We sell boxed gifts through coffee shops and want a small hand-cranked music box, in an open gift tray with its works on show.
The maker is a small-mechanism factory. Its thinnest slitting saw is 0.4 mm, and its strip rolls take only plain strip, nothing with raised features.

1. Volume is 100,000 sets a year. Aim for a factory cost of 4.50 euros a packed set.
2. It plays our arrangement of the Canon: 16 beats, 40 notes and 13 pitches from B4 (494 Hz) to G6 (1,568 Hz), with up to three notes on a beat. The tune repeats without a gap and lasts 10 to 15 s at two crank turns a second.
3. Every note is within 20 cents of pitch. On a table, the tune can be heard 1 m away in a quiet room.
4. The handle may be pushed with 2 N, even while the tune is blocked. Nothing may break.
5. People will turn it backwards and let go in mid-tune. Backward turning must do no harm, and the tune must wait where it was left.
6. The packed set measures at most 130 mm wide, 110 mm deep and 90 mm high, over the card and the handle at its highest. It weighs at most 250 g.
7. The tray also carries a rolled message card, 35 mm across and 66 mm long, and three coffee beans of up to 12 x 8 x 6 mm. The music box lifts out to play on a table, one hand holding it and the other turning.
8. The front needs a name area of at least 35 x 5 mm.
9. A spring-driven sister model will share the part that carries the tune. That part needs a gear on its axis with 46 teeth, module 0.43, 20 degree pressure angle and a 2 mm face.

The lid is a separate order.

The designer's answer:

**What the tune and the hand ask for**

Sixteen beats in 10 to 15 s at two crank turns a second means 20 to 30 crank turns for each pass. The worst drive load is 2 N on the handle with the tune blocked. The worst load on the sounding parts comes from turning backwards.

**Decisions**

1. **A pinned drum and a steel comb.** The tune closes on itself round a drum, so it repeats without a gap. A pinned disc with the same 18 tracks and the same row spacing would be about 51 mm across and would hide most of the works. The drum shell is 15 mm across and 22 mm long.

2. **Eighteen teeth for 13 pitches.** Five pitches have two teeth. B5, G5 and D6 need them, because they return after one or two beats. No tooth is then struck again in less than three beats. The 0.4 mm saw on a 1 mm pitch leaves teeth 0.6 mm wide. The 0.8 mm pins pass the neighbouring tooth with 0.3 mm to spare.

3. **A worm drive of 24:1.** A pass takes 24 / 2 = 12 s. A single spur pair with a 10-tooth pinion of module 0.35 would need a wheel 84 mm across, and it would not hold the drum. The worm's pitch diameter is 4.1 mm and its lead 1.1 mm, so its lead angle is atan(1.1 / (π x 4.1)) = 4.9 degrees. It holds if friction stays above about 0.08. A thread cut into the 2.5 mm crank wire would have a lead angle of 11 degrees and a core under 1 mm, so the worm is a separate brass sleeve.

4. **A freewheel for backward turning.** A pin driven backwards would force a tooth down much further than in play. Two nylon pawls on the worm wheel therefore push a 24-tooth ratchet in the drum's gear end, and click over it in reverse. I estimate that the comb teeth then bend 0.7 mm at most, at about 430 MPa. The price is up to one idle crank turn when forward turning resumes.

5. **Drive loads.** Blocked, 2 N x 11 mm gives 22 N·mm at the worm. With friction of 0.1 its thrust is 22 / (2.05 x tan 11°) = 55 N, and the wheel's torque is 55 x 4.2 = 230 N·mm. The thrust goes to an end stop on the bracket, backed by a gusset. In normal play, three of the stiffest teeth would need 3 x 0.79 N/mm x 0.38 mm = 0.9 N at the pins, which is under 0.1 N at the handle before bearing friction.

6. **Cone bearings with one adjustment.** Both drum pivots are 90 degree cones. The front one runs in an M6 x 0.75 bush. Backing the bush off 20 degrees from contact leaves 0.75 x 20 / 360 = 0.04 mm of end play. This keeps the pins on their tracks and limits side play too. Pinching the post's two ears locks the bush.

7. **One zinc bedplate.** It is 50.5 x 41 mm and carries the comb pedestal, bearing post, rib, bracket pegs and a fence that sets the comb sideways. Separate pressed parts would add joints to align and to carry the sound. The comb's 3.4 mm holes round M3 screws let the fitter set its depth.

8. **A beech block as the sounding base.** It is 70 x 51 x 19.5 mm and weighs about 69 cm³ x 0.7 = 48 g. A block filling the tray's 109 x 83 mm floor at this height would weigh 123 g and take the set past 250 g. A brass plaque of 39 x 6.5 mm sits in its front.

9. **An 11 mm crank throw.** The grip's flange then tops out 80 mm above the tray's underside. A 25 mm throw would reach 94 mm. On a table the grip clears the surface by 25 mm.

**Making 100,000 a year**

- Bedplate: zinc die casting, cored from below and drafted, with screw holes and the bush seat drilled and tapped.
- Comb: O1 tool steel, blanked, relieved while solid, slit, hardened and ground. Each weight is ground last while its tooth is sounded, since any later cut would shift the pitch.
- Drum shell: DC01 strip 0.8 mm thick with half-sheared pins 0.48 mm high. The rolls can't take pinned strip, so it is wrapped in 16 flats, one for each row. The model still shows it round. Separate pins would mean 4 million a year to fit.
- Gear end and end cap: moulded acetal, with rims that clear the shell's corners.
- Worm wheel and bracket: moulded nylon. The bracket's cone seat is drilled in a jig.
- Bush and grip: cold formed. Worm: turned brass. Crank: bent C10C wire.
- Retaining plate and plaque: stamped.
- Block: sawn, recessed, drilled, stained and lacquered.
- Tray, pads and insert: die-cut board and foam. Card: die cut and rolled.
- Bought: two M3 x 6 comb screws, two M2 x 6 bracket screws, three 1.7 x 6 and two 2.6 x 16 tapping screws, a push-on clip for the shaft, and the beans.

**Assembly, with the settings in sequence**

1. Glue the tray, both pads and the insert.
2. Press the gear end and end cap into the shell. Slip on the worm wheel, then put the rear pivot into the bracket.
3. Press the bracket onto the bedplate's pegs and screw it down.
4. Run the bush in to contact, back it off 20 degrees and pinch the ears.
5. Put the grip on the crank, then pinch and flare the wire. Pinch the worm's lugs, slide the worm home on them, pinch behind it and add the clip.
6. Grease the worm, lay the crank in its slots and screw on the retaining plate.
7. Lay the comb against its fence, set the lift and tighten.
8. Glue on the plaque, screw the movement to the block and press the block into the foam. Add the card and beans.

**Check against the brief**

1. Cost: not costed, so the 4.50 euros stays open until parts and labour are priced. The sheared pins, the single casting and the die-cut packing serve it. Tuning every comb by ear or meter is the labour I accept.
2. Tune: met, with 40 pins, 13 pitches and 12 s a pass.
3. Pitch: to be tested on every comb, as the drawn sizes alone don't assure it. Loudness: to be tested.
4. Blocked at 2 N: missed by estimate. The pawls bear about 2.4 N at the handle only while dry, a thin margin, because they are kept light for reverse. In damp nylon, at about 1,200 MPa, each buckles by 4π² x 1,200 x 0.0234 / 8.2² = 16 N even if its tip can't tilt, less than its load of 230 / (2 x 5.7) = 20 N. One small wheel tooth taking all the thrust would see 55 / (3.4 x 0.35 x 0.34) = 136 MPa, beyond even dry nylon. The worm wheel needs thicker pawls and a stronger material, then a test. The crank's pinched wire and the bracket's end stop must be worked out and tested too.
5. Backward turning: to be tested, including the pawls' drag. Holding: to be tested with the chosen grease.
6. Size: met, at 114 x 97 x 80 mm of 130 x 110 x 90 mm. The card overhangs the tray's rear wall by 9 mm, which the lid must allow for. Mass: met by estimate at about 200 g of 250 g (block 48, bedplate 50, tray and foam 65, the rest 30); weigh the first sets.
7. Card, beans and lifting out: met. Three beans take 24 x 12 mm of a 24.5 x 13.5 mm pocket, and the block stands 13.5 mm out of the foam. The card only rests on the block and the tray's rim, so the lid must keep it there.
8. Name area: met on the table, at 39 x 6.5 mm. In the tray the insert leaves only 4.1 mm of its height in view, so the plaque must go 3 mm higher.
9. Shared gear: met, with 46 teeth of module 0.43, 20 degrees and a 2 mm face. It meshes with nothing here.

design.py (build123d, millimetres) builds the pieces and their assembly, and ends with product, the parts list, where each made piece names the folder of its shop programs. Its other words: bodies: what moves as one, the first standing still; joins: how the copies of a body hold; joints: a tree, each at 0 in the pose drawn; couples: gears, screws, belts and cables; followers: pushed along until they touch; plucks: bent aside at the tip; order: each copy with the way it comes from, and how far; show: about six seconds of the product at work; teeth: the notes of a comb; set: formed after fitting; prop: only held or worked on; limbs: a latch, tab or flap that bends as part of its piece; yearly: how many are made in a year; spec: the ratings, loads, sizes and flows of such a product.

FILE: design.py
"""Hand-cranked 18-note music box on a wooden block, in its gift tray."""
from math import acos, cos, degrees, hypot, pi, radians, sqrt, tan

from build123d import *


UP, DOWN = (Align.CENTER, Align.CENTER, Align.MIN), (Align.CENTER, Align.CENTER, Align.MAX)

# Gift tray, foam and card
TRAY_W, TRAY_D, TRAY_H, BOARD = 114, 88, 35, 2.5
PAD_T = 12
FOAM_W, FOAM_D, FOAM_R, INSERT_T = 108.5, 82.5, 5, 6
POCKET_Z = BOARD + 2 * PAD_T
CORNER, CORNER_GAP = 12, 2.5  # the pocket stands off the block's corners
FOAM_GRIP = 2
BEAN_POCKET, BEAN_POCKET_AT = (13.5, 24.5), (42, -11.5)
BEAN_L, BEAN_W, BEAN_H = 11.5, 7.5, 6
CARD_D, CARD_L, CARD_T = 35, 66, 0.3

# Block
BLOCK_W, BLOCK_D, BLOCK_H, BLOCK_AT = 70, 51, 19.5, (-7, -6.5)
BEVEL_D, BEVEL_H = 3.5, 5
BLOCK_SECTION = [(-BLOCK_D / 2, 0), (BLOCK_D / 2, 0), (BLOCK_D / 2, BLOCK_H), (BEVEL_D - BLOCK_D / 2, BLOCK_H), (-BLOCK_D / 2, BLOCK_H - BEVEL_H)]
PLAQUE_W, PLAQUE_H, PLAQUE_T, PLAQUE_R, PLAQUE_Z, PLAQUE_GAP = 39, 6.5, 0.5, 0.3, 6.9, 0.5
RECESS_R = 0.8  # the router's corner
PILOT_D, PILOT_DEPTH = 1.8, 14
BED_Y = 3.7  # the movement on the block

# Bedplate; the movement's sizes are from the middle of its underside
BED_W, BED_D, BED_R = 50.5, 41, 9
BED_REAR_R = 2
PARTING, DECK, RIM, RIM_W, DRAFT = 1.2, 4.5, 0.5, 1, 1.5
WINDOW = [(-1.7, -15.5), (19.4, -15.5), (19.4, -10), (18.3, -10), (18.3, 10.1), (-1.7, 10.1)]
PEDESTAL_X, PEDESTAL_Y, RIB_W, RIB_H = -24.8, -11.5, 2.4, 10.3
FENCE_X, FENCE_L, FENCE_T, FENCE_H = -22, 3.2, 1, 0.8  # the comb lies against it, each tooth on its track of pins
POST_W, POST_T, SHOULDER, EAR_R = 12.4, 3.4, 1.2, 4.4
MOUNTS, MOUNT_D = [(-8.8, -16.3), (21.9, 4.2)], 2.9
SPARE_AT, SPARE_D, STUD_AT, STUD_D, STUD_H = (21.2, -3.4), 2.8, (21.6, -13.6), 2.6, 1.6
BRACKET_SCREWS = [(-9.5, 13.4), (16.7, 12.9)]
DOWELS, DOWEL_D, DOWEL_H, DOWEL_FIT = [(-0.5, 13.2), (10, 13.2)], 2.5, 2.2, 0.08  # cast pegs locate the bracket
UNDERSIDE = [(-23.3, -9.5), (-4, -9.5), (-4, 9.5), (-13, 9.5), (-13, 18.3), (-23.3, 18.3)]
UNDERSIDE_H, SEAT_T, PEDESTAL_WALL = 2.5, 5, 1.5

# Drum; its pieces are measured along the axis from the shell's front end
DRUM_X, DRUM_Y, DRUM_Z = 10, -14.2, 13.6
SHELL_D, SHELL_L = 15, 22  # wrapped round, with a seam
SHELL_T, SEAM, NOTCH_W, NOTCH_L = 0.8, 0.3, 2, 1.2
PIN_D, PIN_H = 0.8, 0.48
CAP_D, CAP_T, CAP_RIM = 18, 1, 0.6
SPIGOT_L, SPIGOT_WALL, SPIGOT_FIT, RIM_BORE, LEAD_IN = 7, 1.2, 0.1, 15.4, 0.3  # the rims clear the shell's corners
GEAR_RIM, GEAR_T, GEAR_MODULE, GEAR_TEETH = 1.6, 2, 0.43, 46
# Both pivots are 90 degree cones: the bush is run in until they touch and backed off 20 degrees, which leaves 0.04 of play in all
CONE_D, SEAT_BORE, PIVOT_D, PIVOT_L, CAP_NECK, END_PLAY = 4, 2.5, 2.2, 1.8, 0.3, 0.04
BUSH_D, BUSH_PITCH, BUSH_L, BUSH_CHAMFER, BUSH_MOUTH = 6, 0.75, 5.3, 0.5, 3.6
BUSH_BORE_L, BUSH_KEY, BUSH_KEY_L = 2, 3.05, 1.8  # socket for a 3 mm hexagon key, ISO 2936

# Freewheel: two pawls on the worm wheel push the drum forward, and click over its ratchet when the crank is turned backward.
# They point into the teeth, so that the load draws them in, and lie unstressed between the teeth, so that the nylon takes no set
RATCHET_D, RATCHET_TEETH, RATCHET_H, RATCHET_DEPTH, ARBOR_CORE = 16, 24, 0.5, 1.2, 1.8
PAWL_T, PAWL_W, PAWL_ROOT, SPOKE_W, WHEEL_HUB_D = 0.6, 1.3, -2.6, 1.5, 9.6
PAWL_Y = -RATCHET_D / 2 * cos(radians(45))
WHEEL_PLAY, WHEEL_SEAT, WHEEL_SEAT_D = 0.2, 0.9, 6.4

# Worm drive; the crank is located between the end stop and a thrust pad, which faces the worm's hub
MODULE, WHEEL_TEETH, WHEEL_L, BACKLASH = 0.35, 24, 5.6, 0.06
WORM_D, WORM_THREAD, WORM_LEAD = 4.8, 8, 1.1
WORM_BORE, WORM_NECK_D, WORM_HUB_D, WORM_HUB, WORM_SLOT, WORM_CHAMFER = 2.53, 3.2, 4.2, 1.7, 1.1, 0.5
PAD_X, PAD_W, STOP_GAP, PAD_GAP = 19, 4.6, 0.05, 0.15
WORM_X = PAD_X - PAD_GAP
WORM_L = WORM_X - DRUM_X + WORM_THREAD / 2
WORM_ROOT_W = WORM_LEAD / 2 + BACKLASH - 2.5 * MODULE * tan(radians(20))
WIRE, THROW, BEND_R, SHAFT_L = 2.5, 11, 3, 51
SHAFT_X, SHAFT_Y = -12.3, 13.8
SHAFT_Z = DRUM_Z + (WORM_D + MODULE * (WHEEL_TEETH - 2)) / 2
CRANK_POSE, DRUM_POSE = -32, 204.5
GRIP_D, GRIP_L, FLANGE_D, FLANGE_T, GRIP_AT = 4.5, 8.8, 6, 0.6, 12
GRIP_BORE, GRIP_MOUTH, GRIP_LAND, FLARE_D, FLARE_T = 2.65, 3.5, 6.3, 3.1, 0.6
PINCH_W, PINCH_T, PINCH_L, STAKE_L = 3.5, 0.7, 1.8, 0.8
COLLAR_X, COLLAR_D, COLLAR_T = -9.2, 6, 0.3

# Bracket and retaining plate
BRIDGE_X, SPAN, UPRIGHT_W, UPRIGHT_D, SCREW_OFF, BRACKET_DRAFT = 9.1, 27.2, 3.8, 10, 3.2, 0.6
UPRIGHT_Z = SHAFT_Z + WIRE / 2 + 0.05
FOOT_T, WALL_T, WALL_Y, WALL_Z, SLOT_W = 2.5, 2.5, 15.8, 17.1, 2.7
STOP_T, STOP_D, STOP_Z, GUSSET_Z, LEDGE_Z = 2.2, 6.5, 21, 17.5, 14.5
PLATE_T, PLATE_W, PLATE_R, RAISE, RAISED_W, RAMP = 0.8, 31.6, 0.5, 1.5, 19, 45
PLATE_FRONT, PLATE_BACK, PLATE_EAR, PLATE_CUT = 5.2, 5.5, 4.2, 1.8
PLATE_HOLE, PLATE_PILOT, PLATE_PILOT_L, FOOT_HOLE = 1.9, 1.35, 6.5, 2.2  # for 1.7 tapping screws and M2 screws
PEG_D, PEG_AT = 2, (BRIDGE_X - SPAN / 2, SHAFT_Y + SCREW_OFF)
PLATE_SCREWS = [(BRIDGE_X - SPAN / 2, SHAFT_Y - SCREW_OFF, UPRIGHT_Z), (BRIDGE_X + SPAN / 2, SHAFT_Y - SCREW_OFF, UPRIGHT_Z),
                (16, SHAFT_Y + 3.7, UPRIGHT_Z + RAISE)]

# Comb; heights are from its top face
COMB_X, COMB_Y, COMB_Z, COMB_T, COMB_CORNER = -25.1, -13.1, 16.5, 1.5, 2.2
COMB_SCREWS, COMB_HOLE = [(-17.7, -8.4), (-21.3, 0.9)], 3.4  # the play round the M3 screws sets the lift
PITCH, ROOT_X, ROOT_STEP = 1, -11.9, 0.42
SLOT = 0.4  # the thinnest slitting saw
# A disc cutter leaves each tooth a spring between two round run-outs; the weight beyond it is ground until the tooth sounds its note
RELIEF_R = 5
SPRING_X, SPRING_STEP, WEIGHT_X, WEIGHT_STEP = -10.6, 0.18, -2.8, 0.15
TIP_T, LIFT = 0.2, 0.38  # the tips are bevelled from below at 45 degrees
TIP_X = round(DRUM_X - sqrt(hypot(SHELL_D / 2 + PIN_H, PIN_D / 2) ** 2 - (COMB_Z - TIP_T + LIFT - DRUM_Z) ** 2), 2)
BEATS = 16  # the Canon, eight chords of two beats
TEETH = [  # from the front: note (69 is A 440), thickness of the spring and of the weight, beats at which it sounds
    (91, 0.415, 0.52, (0, 5)), (90, 0.4, 0.5, (2, 7, 15)), (88, 0.38, 0.52, (4, 9, 13)),
    (86, 0.355, 0.51, (1, 6)), (86, 0.375, 0.57, (3, 11, 15)), (84, 0.35, 0.57, (8,)),
    (84, 0.37, 0.65, (12,)), (83, 0.365, 0.67, (0, 5, 10)), (83, 0.385, 0.76, (1, 7)),
    (81, 0.36, 0.76, (2, 14)), (79, 0.335, 0.74, (0, 9, 13)), (79, 0.35, 0.82, (4, 10)),
    (78, 0.345, 0.85, (3, 6, 14)), (76, 0.32, 0.82, (8, 12)), (76, 0.335, 0.91, (4,)),
    (74, 0.31, 0.87, (2, 11, 14)), (72, 0.287, 0.84, (8, 12)), (71, 0.275, 0.79, (6, 10))]
COMB_W = len(TEETH) * PITCH - SLOT
COMB_BACK = COMB_Y + COMB_W
COMB_OUTLINE = [(COMB_X + COMB_CORNER, COMB_Y), (TIP_X, COMB_Y), (TIP_X, COMB_BACK), (COMB_X, COMB_BACK), (COMB_X, COMB_Y + COMB_CORNER)]


def track(i):
    """The middle of tooth i and of its track of pins."""
    return COMB_Y + (PITCH - SLOT) / 2 + i * PITCH


def root(y):
    """The slanted line on which the teeth begin."""
    return ROOT_X - ROOT_STEP * (y - track(0)) / PITCH


def spring_ends(i):
    """Where the flat of tooth i's spring begins and ends."""
    return SPRING_X - i * SPRING_STEP, WEIGHT_X - i * WEIGHT_STEP


PINS = [(360 - (beat + 0.5) * 360 / BEATS, track(i) - DRUM_Y) for i, tooth in enumerate(TEETH) for beat in tooth[-1]]


def gear(module, teeth):
    """The outline of a 20 degree involute gear, with a tooth on +x."""
    pitch, base = module * teeth / 2, module * teeth / 2 * cos(radians(20))
    radii = (pitch - 1.25 * module, pitch, pitch + module)
    roll = [acos(min(1, base / r)) for r in radii]
    half = [degrees((pi * module / 2 - BACKLASH) / (2 * pitch) + tan(roll[1]) - roll[1] - tan(a) + a) for a in roll]
    edges = []
    for k in range(teeth):
        rise, fall, after = ([Vector(r, 0).rotate(Axis.Z, n * 360 / teeth + side * h) for r, h in zip(radii, half)]
                             for n, side in ((k, -1), (k, 1), (k + 1, -1)))
        edges += [Edge.make_three_point_arc(*rise), Edge.make_line(rise[2], fall[2]),
                  Edge.make_three_point_arc(*fall[::-1]), Edge.make_line(fall[0], after[0])]
    return Face(Wire(edges))


def make_bedplate(cast=False):
    """A zinc die casting; as cast it has no threaded holes."""
    front, back, seat = -BED_D / 2, COMB_BACK + FENCE_T + 0.4, COMB_Z - COMB_T
    wx, wy = WINDOW[0][0] - 0.4, WINDOW[0][1] - 0.4
    rib_x = wx - RIB_W
    with BuildPart() as p:
        with BuildSketch(Plane.XY.offset(PARTING)) as outline:
            Rectangle(BED_W, BED_D)
            fillet(outline.vertices().group_by(Axis.Y)[0], BED_R)
            fillet(outline.vertices().group_by(Axis.Y)[-1], BED_REAR_R)
        extrude(amount=DECK + RIM - PARTING, taper=DRAFT)
        extrude(outline.sketch, amount=-PARTING, taper=6)
        with BuildSketch(Plane.XY.offset(DECK)):  # a low rim stays round the front left corner
            offset(outline.sketch_local, -RIM_W)
            with Locations((DRUM_X + BED_W / 2, 0), (0, PEDESTAL_Y + 1 + BED_D)):
                Rectangle(BED_W, 2 * BED_D)
        extrude(amount=RIM, mode=Mode.SUBTRACT)
        with BuildSketch(Plane.XY.offset(DECK)) as seat_plan:  # comb pedestal
            pedestal = Polygon((PEDESTAL_X, PEDESTAL_Y), (root(PEDESTAL_Y), PEDESTAL_Y), (root(back), back), (PEDESTAL_X, back), align=None)
            fillet(seat_plan.vertices(), 1)
        extrude(amount=seat - DECK, taper=1)
        with Locations((FENCE_X, COMB_BACK + FENCE_T / 2, seat)):
            Box(FENCE_L, FENCE_T, FENCE_H, align=UP)
        with Locations(*[(*at, DECK) for at in DOWELS]):
            Cylinder(DOWEL_D / 2, DOWEL_H, align=UP)
        chamfer(p.edges(Select.LAST).group_by(Axis.Z)[-1], LEAD_IN)
        with BuildSketch(Plane.XY.offset(DECK)) as rib:  # rib from the pedestal to the post
            Polygon((ROOT_X - 3, PEDESTAL_Y), (rib_x, PEDESTAL_Y), (rib_x, wy - RIB_W), (DRUM_X, wy - RIB_W), (DRUM_X, wy),
                    (wx, wy), (wx, PEDESTAL_Y + RIB_W), (ROOT_X - 3, PEDESTAL_Y + RIB_W), align=None)
            fillet(rib.vertices().sort_by_distance((rib_x, wy - RIB_W, 0))[0], 2.5)
            fillet(rib.vertices().sort_by_distance((wx, wy, 0))[0], 1)
        extrude(amount=RIB_H - DECK, taper=1)
        with BuildPart():  # bearing post, with two ears round the bush
            with BuildSketch(Plane.XY.offset(DECK)):
                with Locations((DRUM_X, front + 0.1 + POST_T / 2)):
                    RectangleRounded(POST_W, POST_T, 0.6)
            extrude(amount=DRUM_Z + EAR_R - DECK, taper=1)
            with BuildSketch(Plane.XZ):
                with Locations((DRUM_X, DRUM_Z)):
                    Circle(EAR_R)
                    w = POST_W / 2
                    Polygon((EAR_R, 0), (-EAR_R, 0), (-w, -SHOULDER), (-w, -DRUM_Z), (w, -DRUM_Z), (w, -SHOULDER), align=None)
                    Polygon((0, 0), (EAR_R, EAR_R), (-EAR_R, EAR_R), align=None, mode=Mode.SUBTRACT)
            extrude(amount=BED_D, mode=Mode.INTERSECT)
        with Locations((*STUD_AT, DECK)):
            Cone(STUD_D / 2, STUD_D / 2 - 0.1, STUD_H, align=UP)
            with Locations((0, 0, STUD_H)):
                Hole(0.7, 0.6)
        with BuildSketch() as hollow:  # cored from below
            Polygon(*UNDERSIDE, align=None)
            fillet(hollow.vertices(), 1.5)
        extrude(amount=UNDERSIDE_H, taper=3, mode=Mode.SUBTRACT)
        with BuildSketch() as hollow:
            offset(pedestal, 0.2 - PEDESTAL_WALL, kind=Kind.INTERSECTION)
            fillet(hollow.vertices(), 1)
        extrude(amount=seat - SEAT_T, taper=2, mode=Mode.SUBTRACT)
        with BuildSketch(Plane.XY.offset(PARTING)) as window:  # drafted both ways from the parting
            Polygon(*WINDOW, align=None)
            fillet(window.vertices().group_by(Axis.X)[0], 1.2)
        extrude(amount=DECK - PARTING, taper=-3, mode=Mode.SUBTRACT)
        extrude(window.sketch, amount=-PARTING, taper=-3, mode=Mode.SUBTRACT)
        with Locations(*[(*at, DECK) for at in MOUNTS]):
            Hole(MOUNT_D / 2)
        with Locations((*SPARE_AT, DECK)):
            Hole(SPARE_D / 2)
        if not cast:
            with Locations(*[(*at, seat) for at in COMB_SCREWS]):
                Hole(3 / 2, SEAT_T + 0.01)  # M3
            with Locations(*[(*at, DECK) for at in BRACKET_SCREWS]):
                Hole(2 / 2)  # M2
            with Locations(Plane.XZ.offset(-front) * Pos(DRUM_X, DRUM_Z)):
                Hole(BUSH_D / 2, POST_T + 1)  # M6 x 0.75
    return p.part


def make_comb():
    with BuildPart() as p:
        with BuildSketch():
            Polygon(*COMB_OUTLINE, align=None)
            with Locations(COMB_SCREWS):
                Circle(COMB_HOLE / 2, mode=Mode.SUBTRACT)
        extrude(amount=-COMB_T)
        chamfer(p.faces().sort_by(Axis.X)[-1].edges().sort_by(Axis.Z)[0], COMB_T - TIP_T)
        for i, (_, spring, weight, _) in enumerate(TEETH):
            start, end = spring_ends(i)
            with BuildSketch(Plane.XZ.offset(-track(i))):
                with Locations(((start + end) / 2, -spring - RELIEF_R)):
                    SlotCenterToCenter(end - start, 2 * RELIEF_R)
                with Locations((end, -weight)):
                    Rectangle(TIP_X - end, COMB_T, align=(Align.MIN, Align.MAX))
            extrude(amount=PITCH / 2, both=True, mode=Mode.SUBTRACT)
        with BuildSketch():
            for i in range(len(TEETH) - 1):
                y = track(i) + PITCH / 2
                with Locations((root(y), y)):
                    Rectangle(-COMB_X, SLOT, align=(Align.MIN, Align.CENTER))
        extrude(amount=-COMB_T, mode=Mode.SUBTRACT)
    return p.part


def make_drum_shell():
    r = SHELL_D / 2
    with BuildPart() as p:
        with BuildSketch():
            Circle(r)
            Circle(r - SHELL_T, mode=Mode.SUBTRACT)
            Rectangle(SHELL_D, SEAM, align=(Align.MIN, Align.CENTER), mode=Mode.SUBTRACT)
        extrude(amount=SHELL_L)
        with Locations((r, 0, SHELL_L)):
            Box(4 * SHELL_T, NOTCH_W, 2 * NOTCH_L, mode=Mode.SUBTRACT)  # driving notch at the seam
        with Locations([Rot(Z=angle) * Pos(r - SHELL_T, 0, z) * Rot(Y=90) for angle, z in PINS]):  # half-sheared pins
            Cylinder(PIN_D / 2, SHELL_T + PIN_H, align=UP)
            Cylinder(PIN_D / 2, 2 * PIN_H, mode=Mode.SUBTRACT)
    return p.part


def socket(depth):
    """Takes an end of the split shell: a rim outside."""
    r = (SHELL_D + SPIGOT_FIT) / 2 - SHELL_T
    with BuildPart(mode=Mode.PRIVATE) as p:
        with BuildSketch():
            Circle(CAP_D / 2)
            Circle(RIM_BORE / 2, mode=Mode.SUBTRACT)
        extrude(amount=depth)
        chamfer(p.edges().group_by(Axis.Z)[-1].sort_by(SortBy.RADIUS)[0], LEAD_IN)
        Cylinder(r, SPIGOT_L, align=UP)
        chamfer(p.edges().sort_by(Axis.Z)[-1], LEAD_IN)
        Cone(r - SPIGOT_WALL - 0.1, r - SPIGOT_WALL, SPIGOT_L, align=UP, mode=Mode.SUBTRACT)
    return p.part


def pivot(neck):
    """A neck, the cone that runs in its seat, and a pilot that stays clear of the seat's bore."""
    with BuildPart(mode=Mode.PRIVATE) as p:
        Cylinder(PIVOT_D / 2, neck + PIVOT_L, align=UP)
        chamfer(p.edges().sort_by(Axis.Z)[-1], LEAD_IN)
        Cylinder(CONE_D / 2, neck, align=UP)
        with Locations((0, 0, neck)):
            Cone(CONE_D / 2, PIVOT_D / 2, (CONE_D - PIVOT_D) / 2, align=UP)
    return p.part


def ratchet():
    """The outline of the hollow with the saw teeth; their steep faces are radial."""
    radii = (RATCHET_D / 2, RATCHET_D / 2 - RATCHET_H)
    return Face(Wire.make_polygon([Vector(r, 0).rotate(Axis.Z, k * 360 / RATCHET_TEETH) for k in range(RATCHET_TEETH) for r in radii]))


def make_end_cap():
    with BuildPart() as p:
        Cylinder(CAP_D / 2, CAP_T, align=DOWN)
        add(pivot(CAP_T + CAP_NECK), rotation=(180, 0, 0))
        add(socket(CAP_RIM))
    return p.part


def make_gear_end():
    """From the face on which the shell ends."""
    r, floor = SHELL_D / 2 - SHELL_T, GEAR_T - RATCHET_DEPTH
    with BuildPart() as p:
        extrude(gear(GEAR_MODULE, GEAR_TEETH), amount=GEAR_T)
        add(socket(GEAR_RIM), rotation=(180, 0, 0))
        with Locations((SHELL_D / 2 - SHELL_T / 2, 0)):  # the lug that drives the shell
            Box(2 * SHELL_T, NOTCH_W - 0.1, NOTCH_L - 0.1, align=DOWN)
        chamfer(p.edges(Select.LAST).filter_by(Axis.X).group_by(Axis.Z)[0], LEAD_IN)
        extrude(Pos(Z=floor) * ratchet(), amount=RATCHET_DEPTH, mode=Mode.SUBTRACT)
        Cylinder(r, floor, align=DOWN)
        Cylinder(WHEEL_SEAT_D / 2, WHEEL_SEAT, align=UP)  # seat and arbor of the worm wheel
        add(pivot(WALL_Y - DRUM_Y - SHELL_L - END_PLAY / 2))
        with Locations((0, 0, -floor)):
            Cone(ARBOR_CORE / 2, ARBOR_CORE / 2 - 0.1, 3 * ARBOR_CORE, align=UP, mode=Mode.SUBTRACT)
    return p.part


def make_worm_wheel():
    """From the face between its teeth and its pawls, whose tips fit the ratchet."""
    with BuildPart() as p:
        with BuildSketch():
            with PolarLocations(0, 2), Locations((PAWL_ROOT, PAWL_Y - PAWL_T / 2)):
                Rectangle(RATCHET_D, PAWL_T, align=Align.MIN)
                Rectangle(SPOKE_W, -PAWL_Y, align=(Align.MAX, Align.MIN))
            Circle(WHEEL_HUB_D / 2)
            add(ratchet(), mode=Mode.INTERSECT)
        extrude(amount=-PAWL_W)
        extrude(gear(MODULE, WHEEL_TEETH), amount=WHEEL_L)
        Hole((CONE_D + WHEEL_PLAY) / 2)
    return p.part


def make_bush():
    with BuildPart() as p:
        Cylinder(BUSH_D / 2, BUSH_L, align=UP)
        chamfer(p.edges().filter_by(GeomType.CIRCLE), BUSH_CHAMFER)
        with Locations(Rot(X=180)):
            CounterSinkHole(SEAT_BORE / 2, CONE_D / 2, counter_sink_angle=90)
        with Locations((0, 0, BUSH_L)):
            Hole(BUSH_MOUTH / 2, BUSH_L - BUSH_BORE_L - BUSH_KEY_L)
        with BuildSketch(Plane.XY.offset(BUSH_BORE_L)):
            RegularPolygon(BUSH_KEY / 2, 6, major_radius=False)
        extrude(amount=BUSH_KEY_L, mode=Mode.SUBTRACT)
    return p.part

def make_bracket(moulded=False):
    """A foot, two uprights for the crank, a boss for the third screw, an end stop, and a wall for the drum's bearing, which is drilled later."""
    left, right, back = BRIDGE_X - SPAN / 2, BRIDGE_X + SPAN / 2, SHAFT_Y + UPRIGHT_D / 2
    stop, front = SHAFT_X - STOP_GAP, SHAFT_Y - STOP_D / 2
    with BuildPart() as p:
        with BuildSketch(Plane.XY.offset(DECK)):
            Polygon((stop - 2 * STOP_T, front), (right, front), (right, back), (stop - 2 * STOP_T, back), align=None)
        extrude(amount=FOOT_T)
        with BuildSketch(Plane.XY.offset(UPRIGHT_Z)):
            with Locations((left, SHAFT_Y)):
                RectangleRounded(UPRIGHT_W, UPRIGHT_D, 1.6)
            with Locations((right, SHAFT_Y)):
                RectangleRounded(UPRIGHT_W, UPRIGHT_D, 0.6)
            with Locations((PAD_X + 0.02, SHAFT_Y)):  # thrust pad
                Rectangle(right - PAD_X, PAD_W, align=(Align.MIN, Align.CENTER))
        extrude(amount=DECK - UPRIGHT_Z, taper=-BRACKET_DRAFT)
        with BuildSketch(Plane.XY.offset(WALL_Z)):
            with Locations((BRIDGE_X, WALL_Y + 0.04 + WALL_T / 2)):
                Rectangle(SPAN, WALL_T)
        extrude(amount=DECK - WALL_Z, taper=-BRACKET_DRAFT)
        with Locations((*PLATE_SCREWS[2][:2], DECK)):
            Cone(1.9, 1.7, UPRIGHT_Z + RAISE - DECK, align=UP)
        with BuildSketch(Plane.XY.offset(STOP_Z)):  # end stop, with a ledge, a gusset and a grease notch
            with Locations((stop - STOP_T / 2, SHAFT_Y)):
                Rectangle(STOP_T, STOP_D)
        extrude(amount=DECK - STOP_Z, taper=-BRACKET_DRAFT)
        with BuildSketch(Plane.XY.offset(LEDGE_Z)):
            with Locations((stop - STOP_T / 2, front)):
                Rectangle(STOP_T - 0.4, 3)
        extrude(amount=DECK - LEDGE_Z, taper=-BRACKET_DRAFT)
        with BuildSketch(Plane.XY.offset(GUSSET_Z)):
            with Locations((stop - 1.5 * STOP_T, SHAFT_Y)):
                Rectangle(STOP_T, 1.8)
        gusset = extrude(amount=DECK - GUSSET_Z, taper=-BRACKET_DRAFT, mode=Mode.PRIVATE)
        add(split(gusset, Plane((stop - STOP_T, 0, GUSSET_Z), z_dir=(5, 0, -1)), mode=Mode.PRIVATE))
        with Locations((stop - STOP_T, SHAFT_Y - 1.4, STOP_Z)):
            Box(STOP_T, 1.4, 1.6, mode=Mode.SUBTRACT)
        with Locations((*PEG_AT, UPRIGHT_Z)):
            Cylinder(PEG_D / 2, PLATE_T + 0.5, align=UP)
        with BuildSketch(Plane.YZ.offset(stop + 1)):  # open bearings for the crank
            with Locations((SHAFT_Y, SHAFT_Z + 2)):
                SlotCenterToCenter(4, SLOT_W, rotation=90)
        extrude(amount=BED_W, mode=Mode.SUBTRACT)
        with Locations(PLATE_SCREWS):
            Hole(PLATE_PILOT / 2, PLATE_PILOT_L)
        with Locations(*[(*at, DECK + FOOT_T) for at in BRACKET_SCREWS]):
            Hole(FOOT_HOLE / 2, FOOT_T)
        with Locations(*[(*at, DECK + FOOT_T) for at in DOWELS]):
            Hole((DOWEL_D - DOWEL_FIT) / 2, FOOT_T)
        with Locations(((PAD_X + right + UPRIGHT_W / 2) / 2, SHAFT_Y, DECK)):  # cored from below
            Cone(1.4, 1.1, WALL_Z - DECK, align=UP, mode=Mode.SUBTRACT)
        if not moulded:
            with Locations(Plane.XZ.offset(-WALL_Y) * Pos(DRUM_X, DRUM_Z)):
                CounterSinkHole(SEAT_BORE / 2, CONE_D / 2, 2 * WALL_T, counter_sink_angle=90)
        split(bisect_by=Plane.XY.offset(DECK))
    return p.part


def plate_plan():
    w, d, ear = PLATE_W / 2, PLATE_FRONT, PLATE_W / 2 - PLATE_EAR
    corners = [(-w, -d, 1.5), (-ear, -d, 1.2), (-ear, PLATE_CUT - d, 0.3), (ear, PLATE_CUT - d, 0.3), (ear, -d, 1.2), (w, -d, 1),
               (w, PLATE_BACK, 2), (-w, PLATE_BACK, 0.6)]
    with BuildSketch() as plan:
        Polygon(*[c[:2] for c in corners], align=None)
        for x, y, r in corners:
            fillet(plan.vertices().sort_by_distance((x, y, 0))[0], r)
        with Locations([(x - BRIDGE_X, y - SHAFT_Y) for x, y, _ in PLATE_SCREWS]):
            Circle(PLATE_HOLE / 2, mode=Mode.SUBTRACT)
        with Locations((PEG_AT[0] - BRIDGE_X, PEG_AT[1] - SHAFT_Y)):
            Circle(PEG_D / 2 + 0.1, mode=Mode.SUBTRACT)
    return plan.sketch


def make_retaining_plate():
    """From the middle of its seat on the uprights."""
    plan, top, foot = plate_plan(), RAISED_W / 2, RAISED_W / 2 + RAISE / tan(radians(RAMP))
    with BuildPart() as p:
        with BuildSketch(Plane.XZ):
            with BuildLine():
                FilletPolyline(*[(x, z + PLATE_T / 2) for x, z in [(-PLATE_W, 0), (-foot, 0), (-top, RAISE), (top, RAISE), (foot, 0), (PLATE_W, 0)]],
                               radius=PLATE_R + PLATE_T / 2)
                offset(amount=PLATE_T / 2)
            make_face()
        extrude(amount=UPRIGHT_D, both=True)
        extrude(plan, amount=2 * RAISE + PLATE_T, mode=Mode.INTERSECT)
    return p.part


def make_crank(blank=False):
    """From the shaft's left end. As a blank it is neither pinched nor flared."""
    flare = SHAFT_L + GRIP_AT + GRIP_LAND + 0.1
    end = flare + FLARE_T * (FLARE_D / WIRE) ** 2 if blank else flare
    with BuildPart() as p:
        with BuildLine():
            FilletPolyline((0, 0, 0), (SHAFT_L, 0, 0), (SHAFT_L, 0, -THROW), (end, 0, -THROW), radius=BEND_R)
        with BuildSketch(Plane.YZ):
            Circle(WIRE / 2)
        sweep()
        chamfer(p.faces().sort_by(Axis.X)[0].edges(), 0.3)
        if not blank:
            with BuildSketch(Plane.YZ.offset(flare)):
                with Locations((0, -THROW)):
                    Circle(FLARE_D / 2)
            extrude(amount=FLARE_T)
            with Locations((SHAFT_L + GRIP_AT - 0.1 - PINCH_L / 2, 0, -THROW)):  # the pinch behind the grip
                Box(PINCH_L, PINCH_W, PINCH_T)
            # The worm's slot is pushed home over the first pair of lugs; a second pair is pinched behind it
            with Locations([(WORM_X - SHAFT_X - x, 0) for x in (WORM_SLOT - STAKE_L / 2, WORM_L + STAKE_L / 2)]):
                Box(STAKE_L, PINCH_W, PINCH_T)
    return p.part


def make_worm():
    """From the thrust face of its hub."""
    floor, start = WORM_D / 2 - 2.25 * MODULE, WORM_L - WORM_THREAD
    mouth = WORM_ROOT_W / 2 + 2.5 * MODULE * tan(radians(20))
    with BuildSketch(Plane.XZ) as gap:
        Polygon((floor, WORM_ROOT_W / 2), (floor, -WORM_ROOT_W / 2), (floor + 2.5 * MODULE, -mouth), (floor + 2.5 * MODULE, mouth), align=None)
    turn = sweep(gap.sketch, Helix(WORM_LEAD, WORM_LEAD, WORM_D / 2), is_frenet=True)
    with BuildPart() as p:
        with Locations((0, 0, start)):
            Cylinder(WORM_D / 2, WORM_THREAD, align=UP)
        chamfer(p.edges().sort_by(Axis.Z)[-1], WORM_CHAMFER)
        for k in range(int(start / WORM_LEAD) - 1, int(WORM_L / WORM_LEAD) + 2):
            add(Pos(Z=k * WORM_LEAD) * turn, mode=Mode.SUBTRACT)
        Cylinder(WORM_NECK_D / 2, start, align=UP)
        Cylinder(WORM_HUB_D / 2, WORM_HUB, align=UP)
        Box(PINCH_T, WORM_D, WORM_SLOT, align=UP, mode=Mode.SUBTRACT)
        Hole(WORM_BORE / 2)
    return p.part


def make_grip():
    with BuildPart() as p:
        Cylinder(FLANGE_D / 2, FLANGE_T, align=UP)
        Cylinder(GRIP_D / 2, GRIP_L, align=UP)
        with Locations((0, 0, GRIP_L)):
            CounterBoreHole(GRIP_BORE / 2, GRIP_MOUTH / 2, GRIP_L - GRIP_LAND)
    return p.part


def make_block():
    with BuildPart() as p:
        with BuildSketch(Plane.YZ):
            Polygon(*BLOCK_SECTION, align=None)
        extrude(amount=BLOCK_W / 2, both=True)
        with BuildSketch(Plane.XZ.offset(BLOCK_D / 2)):
            with Locations((0, PLAQUE_Z)):
                RectangleRounded(PLAQUE_W + 2 * PLAQUE_GAP, PLAQUE_H + 2 * PLAQUE_GAP, RECESS_R)
        extrude(amount=-PLAQUE_T, mode=Mode.SUBTRACT)
        with Locations([(x, y + BED_Y, BLOCK_H) for x, y in MOUNTS]):
            Hole(PILOT_D / 2, PILOT_DEPTH)
    return p.part


def make_slab(w, d, t, r=0):
    with BuildPart() as p:
        Box(w, d, t, align=UP)
        if r:
            fillet(p.edges().filter_by(Axis.Z), r)
    return p.part


def make_plaque():
    return make_slab(PLAQUE_W, PLAQUE_H, PLAQUE_T, PLAQUE_R)


def make_tray_floor():
    return make_slab(TRAY_W - 2 * BOARD, TRAY_D - 2 * BOARD, BOARD)


def make_tray_side():
    return make_slab(TRAY_W, TRAY_H, BOARD)


def make_tray_end():
    return make_slab(TRAY_D - 2 * BOARD, TRAY_H, BOARD)


def make_foam_pad():
    return make_slab(FOAM_W, FOAM_D, PAD_T, FOAM_R)


def make_foam_insert():
    with BuildPart() as p:
        with BuildSketch():
            RectangleRounded(FOAM_W, FOAM_D, FOAM_R)
            with Locations(BLOCK_AT):
                Rectangle(BLOCK_W - FOAM_GRIP, BLOCK_D - FOAM_GRIP, mode=Mode.SUBTRACT)
                with GridLocations(BLOCK_W + 2 * CORNER_GAP - CORNER, BLOCK_D + 2 * CORNER_GAP - CORNER, 2, 2):
                    RectangleRounded(CORNER, CORNER, 3, mode=Mode.SUBTRACT)
            with Locations(BEAN_POCKET_AT):
                RectangleRounded(*BEAN_POCKET, 3, mode=Mode.SUBTRACT)
        extrude(amount=INSERT_T)
    return p.part


def make_card():
    with BuildPart() as p:
        with BuildSketch():
            Circle(CARD_D / 2)
            Circle(CARD_D / 2 - CARD_T, mode=Mode.SUBTRACT)
        extrude(amount=CARD_L)
    return p.part


def card_axis():
    """The roll lies on the block's rear edge and on the tray's rim."""
    a, b = Vector(0, BLOCK_AT[1] + BLOCK_D / 2, POCKET_Z + BLOCK_H), Vector(0, TRAY_D / 2 - BOARD, TRAY_H)
    return (a + b) / 2 + (b - a).normalized().rotate(Axis.X, 90) * sqrt(CARD_D ** 2 - (b - a).length ** 2) / 2


def make_bean():
    with BuildPart() as p:
        with BuildSketch():
            Ellipse(BEAN_L / 2, BEAN_W / 2)
            split(bisect_by=Plane.XZ)
        revolve(axis=Axis.X)
        split(bisect_by=Plane.XY.offset(BEAN_W / 2 - BEAN_H))
    return Pos(Z=BEAN_H - BEAN_W / 2) * p.part


def make_collar():
    """A bought push-on retaining clip, its teeth drawn flat"""
    with BuildPart() as p:
        with BuildSketch():
            Circle(COLLAR_D / 2)
            Circle(WIRE / 2, mode=Mode.SUBTRACT)
            with PolarLocations(WIRE / 2, 3):
                Rectangle(1.6, 0.5, mode=Mode.SUBTRACT)
        extrude(amount=COLLAR_T)
    return p.part


def make_screw(d, length, head_d, head_h, point=0.3):
    """A bought pan head screw with a cross recess."""
    with BuildPart() as p:
        Cylinder(head_d / 2, head_h, align=UP)
        fillet(p.edges().sort_by(Axis.Z)[-1], 0.55 * head_h)
        with BuildSketch(Plane.XY.offset(head_h)):
            Rectangle(0.55 * head_d, 0.15 * head_d)
            Rectangle(0.15 * head_d, 0.55 * head_d)
        extrude(amount=-0.6 * head_h, mode=Mode.SUBTRACT)
        with Locations((0, 0, -length)):
            Cone(0.2 * d if point > 1 else d / 2 - point, d / 2, point, align=UP)
            with Locations((0, 0, point)):
                Cylinder(d / 2, length - point, align=UP)
    return p.part


BLOCK = Pos(*BLOCK_AT, POCKET_Z)
BED = BLOCK * Pos(0, BED_Y, BLOCK_H)
DRUM = BED * Pos(DRUM_X, DRUM_Y, DRUM_Z) * Rot(X=-90) * Rot(Z=DRUM_POSE)
WHEEL = DRUM * Pos(Z=SHELL_L + WHEEL_SEAT + PAWL_W)
CRANK = BED * Pos(SHAFT_X, SHAFT_Y, SHAFT_Z) * Rot(X=CRANK_POSE)
GRIP = CRANK * Pos(SHAFT_L + GRIP_AT, 0, -THROW) * Rot(Y=90)
WORM = CRANK * Pos(X=WORM_X - SHAFT_X) * Rot(Y=-90)
COMB = BED * Pos(Z=COMB_Z)


def at(place, *point):
    return list((place * Pos(*point)).position)


if __name__ == "__main__":
    comb_screw, bracket_screw = make_screw(3, 6, 6.3, 1.9), make_screw(2, 6, 4, 1.6)
    plate_screw, wood_screw = make_screw(1.7, 6, 3.2, 1.4, 1.4), make_screw(2.6, 16, 4.9, 2.15, 2)
    side, end, pad, bean = make_tray_side(), make_tray_end(), make_foam_pad(), make_bean()
    assembly = Compound(children=[
        Pos() * make_tray_floor(),  # Tray floor-1
        *[Rot(Z=a) * Pos(0, BOARD - TRAY_D / 2, TRAY_H / 2) * Rot(X=90) * side for a in (0, 180)],  # Tray side
        *[Rot(Z=a) * Pos(0, BOARD - TRAY_W / 2, TRAY_H / 2) * Rot(X=90) * end for a in (90, 270)],  # Tray end
        *[Pos(Z=BOARD + k * PAD_T) * pad for k in range(2)],  # Foam pad
        Pos(Z=POCKET_Z) * make_foam_insert(),  # Foam insert-1
        Pos(card_axis()) * Pos(X=BLOCK_AT[0] - CARD_L / 2) * Rot(Y=90) * make_card(),  # Card-1
        *[Pos(BEAN_POCKET_AT[0], BEAN_POCKET_AT[1] + y, POCKET_Z) * bean for y in (-8, 0, 8)],  # Coffee bean
        BLOCK * make_block(),  # Block-1
        BLOCK * Pos(0, PLAQUE_T - BLOCK_D / 2, PLAQUE_Z) * Rot(X=90) * make_plaque(),  # Plaque-1
        BED * make_bedplate(),  # Bedplate-1
        *[BED * Pos(*place, DECK) * wood_screw for place in MOUNTS],  # Mounting screw
        COMB * make_comb(),  # Comb-1
        *[COMB * Pos(*place) * Rot(Z=30) * comb_screw for place in COMB_SCREWS],  # Comb screw
        DRUM * make_drum_shell(),  # Drum shell-1
        DRUM * make_end_cap(),  # End cap-1
        DRUM * Pos(Z=SHELL_L) * make_gear_end(),  # Gear end-1
        WHEEL * make_worm_wheel(),  # Worm wheel-1
        BED * Pos(DRUM_X, DRUM_Y - CAP_T - CAP_NECK - END_PLAY / 2, DRUM_Z) * Rot(X=90) * make_bush(),  # Bush-1
        BED * make_bracket(),  # Bracket-1
        *[BED * Pos(*place, DECK + FOOT_T) * bracket_screw for place in BRACKET_SCREWS],  # Bracket screw
        BED * Pos(BRIDGE_X, SHAFT_Y, UPRIGHT_Z) * make_retaining_plate(),  # Retaining plate-1
        *[BED * Pos(x, y, z + PLATE_T) * plate_screw for x, y, z in PLATE_SCREWS],  # Plate screw
        CRANK * make_crank(),  # Crank-1
        WORM * make_worm(),  # Worm-1
        BED * Pos(COLLAR_X, SHAFT_Y, SHAFT_Z) * Rot(Y=90) * make_collar(),  # Collar-1
        GRIP * make_grip(),  # Grip-1
    ])

product = {
    "name": "Hand-cranked music box",
    "yearly": 100000,
    "pieces": {
        "Tray floor": {"folder": "tray_floor", "material": "card", "finish": "#5f5650 paper"},
        "Tray side": {"folder": "tray_side", "material": "card", "finish": "#5f5650 paper"},
        "Tray end": {"folder": "tray_end", "material": "card", "finish": "#5f5650 paper"},
        "Foam pad": {"folder": "foam_pad", "material": "foam", "finish": "black foam"},
        "Foam insert": {"folder": "foam_insert", "material": "foam", "finish": "black foam"},  # flocked on top
        "Card": {"folder": "card", "material": "card", "finish": "#5a524c paper"},
        "Coffee bean": {"bought": "roasted coffee bean", "finish": "#3a2823 plastic", "grams": 0.15, "prop": True},
        "Block": {"folder": "block", "material": "beech", "finish": "teak"},  # beech, stained to a teak colour and lacquered
        "Plaque": {"folder": "plaque", "material": "brass C260", "finish": "brass"},
        "Bedplate": {"folder": "bedplate", "material": "zinc", "finish": "zinc", "threads": [
            {"male": False, "d": BUSH_D, "pitch": BUSH_PITCH, "from": [DRUM_X, -BED_D / 2, DRUM_Z], "to": [DRUM_X, POST_T - BED_D / 2, DRUM_Z]}]},
        "Comb": {"folder": "comb", "material": "tool steel O1", "finish": "steel"},
        "Drum shell": {"folder": "drum_shell", "material": "steel DC01", "finish": "nickel"},
        "End cap": {"folder": "end_cap", "material": "acetal (POM)", "finish": "black plastic"},
        "Gear end": {"folder": "gear_end", "material": "acetal (POM)", "finish": "black plastic"},
        "Worm wheel": {"folder": "worm_wheel", "material": "PA6", "finish": "black plastic"},
        "Bush": {"folder": "bush", "material": "cold-heading steel C10C", "finish": "zinc steel", "threads": [
            {"male": True, "d": BUSH_D, "pitch": BUSH_PITCH, "from": [0, 0, 0], "to": [0, 0, BUSH_L]}]},
        "Bracket": {"folder": "bracket", "material": "PA6", "finish": "black plastic"},
        "Retaining plate": {"folder": "retaining_plate", "material": "steel DC01", "finish": "nickel"},
        "Crank": {"folder": "crank", "material": "cold-heading steel C10C", "finish": "nickel", "set": True},
        "Worm": {"folder": "worm", "material": "brass C360", "finish": "nickel"},
        "Grip": {"folder": "grip", "material": "brass C260", "finish": "nickel"},
        "Collar": {"bought": "push-on retaining clip 2.5 x 6", "material": "spring steel", "finish": "blackened steel"},
        "Comb screw": {"bought": "binding head screw M3x6, JIS B1111", "material": "cold-heading steel C10C", "finish": "zinc steel", "threads": [
            {"male": True, "d": 3, "pitch": 0.5, "from": [0, 0, 0], "to": [0, 0, -6]}]},
        "Bracket screw": {"bought": "ISO7045 M2x6", "finish": "blackened steel"},
        "Plate screw": {"bought": "TAPPING 1.7x6", "finish": "blackened steel"},
        "Mounting screw": {"bought": "TAPPING 2.6x16", "finish": "blackened steel"},
    },
    "bodies": {"frame": ["Bedplate-1"], "drum": ["Drum shell-1", "End cap-1", "Gear end-1"], "wheel": ["Worm wheel-1"],
               "crank": ["Crank-1", "Worm-1", "Collar-1"], "grip": ["Grip-1"]},
    "joins": [
        ["Gear end-1", "Drum shell-1", "press"], ["End cap-1", "Drum shell-1", "press"], ["Bedplate-1", "Bracket-1", "press"],
        ["Crank-1", "Worm-1", "stake"], ["Collar-1", "Crank-1", "clamp"], ["Plaque-1", "Block-1", "glue"],
        ["Bush-1", "Bedplate-1", "crimp"],  # the ears are pinched onto the thread once the end play is set; their dents are left out
        *[[f"Tray {wall}-{k}", "Tray floor-1", "glue"] for wall in ("side", "end") for k in (1, 2)],
        *[[f"Tray side-{j}", f"Tray end-{k}", "glue"] for j in (1, 2) for k in (1, 2)],
        ["Foam pad-1", "Tray floor-1", "glue"], ["Foam pad-2", "Foam pad-1", "glue"], ["Foam insert-1", "Foam pad-2", "glue"],
        ["Block-1", "Foam insert-1", "press"], ["Card-1", "Block-1", "rests"], ["Card-1", "Tray side-2", "rests"]],
    "joints": [
        {"name": "crank", "type": "hinge", "on": "frame", "moves": "crank", "at": at(CRANK, 0, 0, 0), "axis": [-1, 0, 0]},
        {"name": "grip", "type": "hinge", "on": "crank", "moves": "grip", "at": at(GRIP, 0, 0, 0), "axis": [1, 0, 0]},
        {"name": "wheel", "type": "hinge", "on": "frame", "moves": "wheel", "at": at(DRUM, 0, 0, 0), "axis": [0, 1, 0]},
        # The pawls carry the drum along with the wheel; against the wheel it can only run ahead
        {"name": "freewheel", "type": "hinge", "on": "wheel", "moves": "drum", "at": at(DRUM, 0, 0, 0), "axis": [0, 1, 0]}],
    "couples": [{"follows": "wheel", "drive": "crank", "ratio": 1 / WHEEL_TEETH, "between": ["Worm wheel-1", "Worm-1"]}],
    "limbs": [{"name": f"pawl {k}", "of": "Worm wheel-1", "at": at(WHEEL, s * PAWL_ROOT, s * PAWL_Y, -PAWL_W / 2), "axis": [0, 1, 0], "range": [0, 6],
               "box": [[s * PAWL_ROOT, s * (PAWL_Y - PAWL_T), -2 * PAWL_W], [s * RATCHET_D / 2, s * (PAWL_Y + PAWL_T), PAWL_W]]}
              for k, s in ((1, 1), (2, -1))],
    "followers": [{"joint": f"pawl {k}", "between": ["Worm wheel-1", "Gear end-1"], "toward": -1} for k in (1, 2)],
    "plucks": [["Comb-1", "Drum shell-1"]],
    "teeth": [{"note_hz": round(440 * 2 ** ((note - 69) / 12), 1), "root": at(COMB, root(track(i)), track(i), -TIP_T / 2),
               "tip": at(COMB, TIP_X, track(i), -TIP_T / 2)} for i, (note, *_) in enumerate(TEETH)],

    "order": [
        {"put": ["Tray floor-1"]},
        *[{"put": names, "from": [0, 0, 1], "travel": 50} for names in (
            ["Tray end-1", "Tray end-2"], ["Tray side-1", "Tray side-2"], ["Foam pad-1"], ["Foam pad-2"], ["Foam insert-1"])],
        {"group": "drum", "steps": [
            {"put": ["Drum shell-1"]},
            {"put": ["Gear end-1"], "from": [0, 1, 0], "travel": 10},
            {"put": ["End cap-1"], "from": [0, -1, 0], "travel": 10},
            {"put": ["Worm wheel-1"], "from": [0, 1, 0], "travel": 12},
            {"put": ["Bracket-1"], "from": [0, 1, 0], "travel": 20}]},
        {"group": "crank", "steps": [
            {"put": ["Crank-1"]},
            {"put": ["Grip-1"], "from": [1, 0, 0], "travel": 15},
            {"put": ["Worm-1"], "from": [-1, 0, 0], "travel": 35},
            {"put": ["Collar-1"], "from": [-1, 0, 0], "travel": 10}]},
        {"group": "movement", "steps": [
            {"put": ["Bedplate-1"]},
            {"put": ["@drum"], "from": [0, 0, 1], "travel": 30},
            {"put": ["Bracket screw-1", "Bracket screw-2"], "from": [0, 0, 1], "travel": 30},
            {"put": ["Bush-1"], "from": [0, -1, 0], "travel": 12},
            *[{"put": names, "from": [0, 0, 1], "travel": 30} for names in (
                ["@crank"], ["Retaining plate-1"], ["Plate screw-1", "Plate screw-2", "Plate screw-3"])],
            {"put": ["Comb-1"], "from": [-1, 0, 0], "travel": 35},
            {"put": ["Comb screw-1", "Comb screw-2"], "from": [0, 0, 1], "travel": 15}]},
        {"group": "music box", "steps": [
            {"put": ["Block-1"]},
            {"put": ["Plaque-1"], "from": [0, -1, 0], "travel": 10},
            {"put": ["@movement"], "from": [0, 0, 1], "travel": 30},
            {"put": ["Mounting screw-1", "Mounting screw-2"], "from": [0, 0, 1], "travel": 40}]},
        {"put": ["@music box"], "from": [0, 0, 1], "travel": 40},
        {"put": ["Card-1", "Coffee bean-1", "Coffee bean-2", "Coffee bean-3"], "from": [0, 0, 1], "travel": 50}],
    "show": [{"move": {"crank": 180 * WHEEL_TEETH, "grip": 180 * WHEEL_TEETH}, "seconds": 6, "steady": True}],
    "spec": {"size": [TRAY_W, None, None], "grams": 160, "loads": [{"joint": "crank", "newtons": 2}],
             "work": [{"drive": "crank", "by": "finger", "out": "wheel", "travel": 360 / WHEEL_TEETH, "newtons": 10}]},
}
